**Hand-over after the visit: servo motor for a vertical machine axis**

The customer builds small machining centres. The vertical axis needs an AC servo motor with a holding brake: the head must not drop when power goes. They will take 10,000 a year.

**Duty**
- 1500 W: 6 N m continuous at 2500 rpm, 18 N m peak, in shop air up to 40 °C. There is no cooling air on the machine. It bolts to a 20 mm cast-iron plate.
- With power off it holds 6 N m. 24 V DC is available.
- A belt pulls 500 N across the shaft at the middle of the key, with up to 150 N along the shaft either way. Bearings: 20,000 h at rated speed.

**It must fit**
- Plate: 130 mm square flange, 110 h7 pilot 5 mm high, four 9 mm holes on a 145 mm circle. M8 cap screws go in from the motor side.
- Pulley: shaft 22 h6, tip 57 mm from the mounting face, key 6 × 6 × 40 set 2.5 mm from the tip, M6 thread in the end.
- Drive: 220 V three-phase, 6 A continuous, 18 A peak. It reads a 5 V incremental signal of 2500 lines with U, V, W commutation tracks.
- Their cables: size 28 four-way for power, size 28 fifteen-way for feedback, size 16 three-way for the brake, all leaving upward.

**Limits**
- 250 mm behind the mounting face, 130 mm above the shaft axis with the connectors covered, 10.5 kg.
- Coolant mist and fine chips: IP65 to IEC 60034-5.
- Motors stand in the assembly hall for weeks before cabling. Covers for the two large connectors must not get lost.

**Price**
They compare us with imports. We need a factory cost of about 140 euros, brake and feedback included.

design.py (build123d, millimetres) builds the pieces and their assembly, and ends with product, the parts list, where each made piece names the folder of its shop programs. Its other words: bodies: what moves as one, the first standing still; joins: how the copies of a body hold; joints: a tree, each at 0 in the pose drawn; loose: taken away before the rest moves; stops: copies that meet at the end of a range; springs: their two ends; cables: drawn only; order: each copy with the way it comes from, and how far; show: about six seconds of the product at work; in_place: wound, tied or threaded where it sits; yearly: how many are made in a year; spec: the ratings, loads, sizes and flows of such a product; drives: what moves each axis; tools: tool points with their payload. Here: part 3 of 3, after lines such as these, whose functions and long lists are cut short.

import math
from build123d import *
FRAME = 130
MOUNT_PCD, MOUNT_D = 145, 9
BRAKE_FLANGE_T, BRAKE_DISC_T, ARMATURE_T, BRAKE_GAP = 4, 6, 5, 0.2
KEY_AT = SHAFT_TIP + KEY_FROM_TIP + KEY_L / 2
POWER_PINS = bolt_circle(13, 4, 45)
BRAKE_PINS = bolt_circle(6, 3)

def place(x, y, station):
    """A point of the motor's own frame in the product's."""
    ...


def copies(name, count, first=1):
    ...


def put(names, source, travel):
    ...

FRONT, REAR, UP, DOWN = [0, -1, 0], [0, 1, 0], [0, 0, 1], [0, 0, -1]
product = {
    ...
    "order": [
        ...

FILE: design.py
        put("Block gasket-1", UP, 10), put("Earth tag-1", UP, 10), put("Earth washer-1", UP, 10), put("Earth screw-1", UP, 15),
        put("Power block-1", UP, 15), put(copies("Block washer", 4), UP, 30), put(copies("Block screw", 4), UP, 40),
        put(["Dust cap-1", "Brake socket gasket-1"], UP, 20),
        put(["Power socket-1", *copies("Power pin", len(POWER_PINS))], UP, 20),
        put(["Brake socket-1", *copies("Brake pin", len(BRAKE_PINS))], UP, 20),
        put([*copies("Lock washer", 4), *copies("Small washer", 4)], UP, 25),
        put([*copies("Socket screw", 4), *copies("Small screw", 4)], UP, 35),
        put("Shaft seal-1", FRONT, 65),
        put("Output key-1", DOWN, 15), put("Shaft sleeve-1", FRONT, 60),
        put("Rating plate-1", UP, 10), put("Side label-1", [1, 0, 0], 10), put("Inspection dot-1", FRONT, 10),
    ],
    "show": [
        {"move": {"sleeve": 60}, "seconds": 1},
        {"move": {"brake": BRAKE_GAP}, "seconds": 0.3},
        {"move": {"shaft": 720}, "seconds": 2},
        {"move": {"shaft": 450}, "seconds": 1},
        {"move": {"shaft": 540}, "seconds": 0.5},
        {"move": {"shaft": 0}, "seconds": 1.4},
        {"move": {"brake": 0}, "seconds": 0.3},
    ],
    "spec": {
        "grams": 9200,
        "size": [FRAME, None, None], "volts": 220, "watts": 1500, "ip": 65,
        "mates": [["Front shield-1", f"PCD {MOUNT_PCD}"], ["Shaft-1", "M6"]],
        "loads": [{"joint": "shaft", "newton_metres": 18}, {"on": "Shaft-1", "newtons": 500, "way": DOWN, "at": place(0, 0, KEY_AT)}],
    },
}
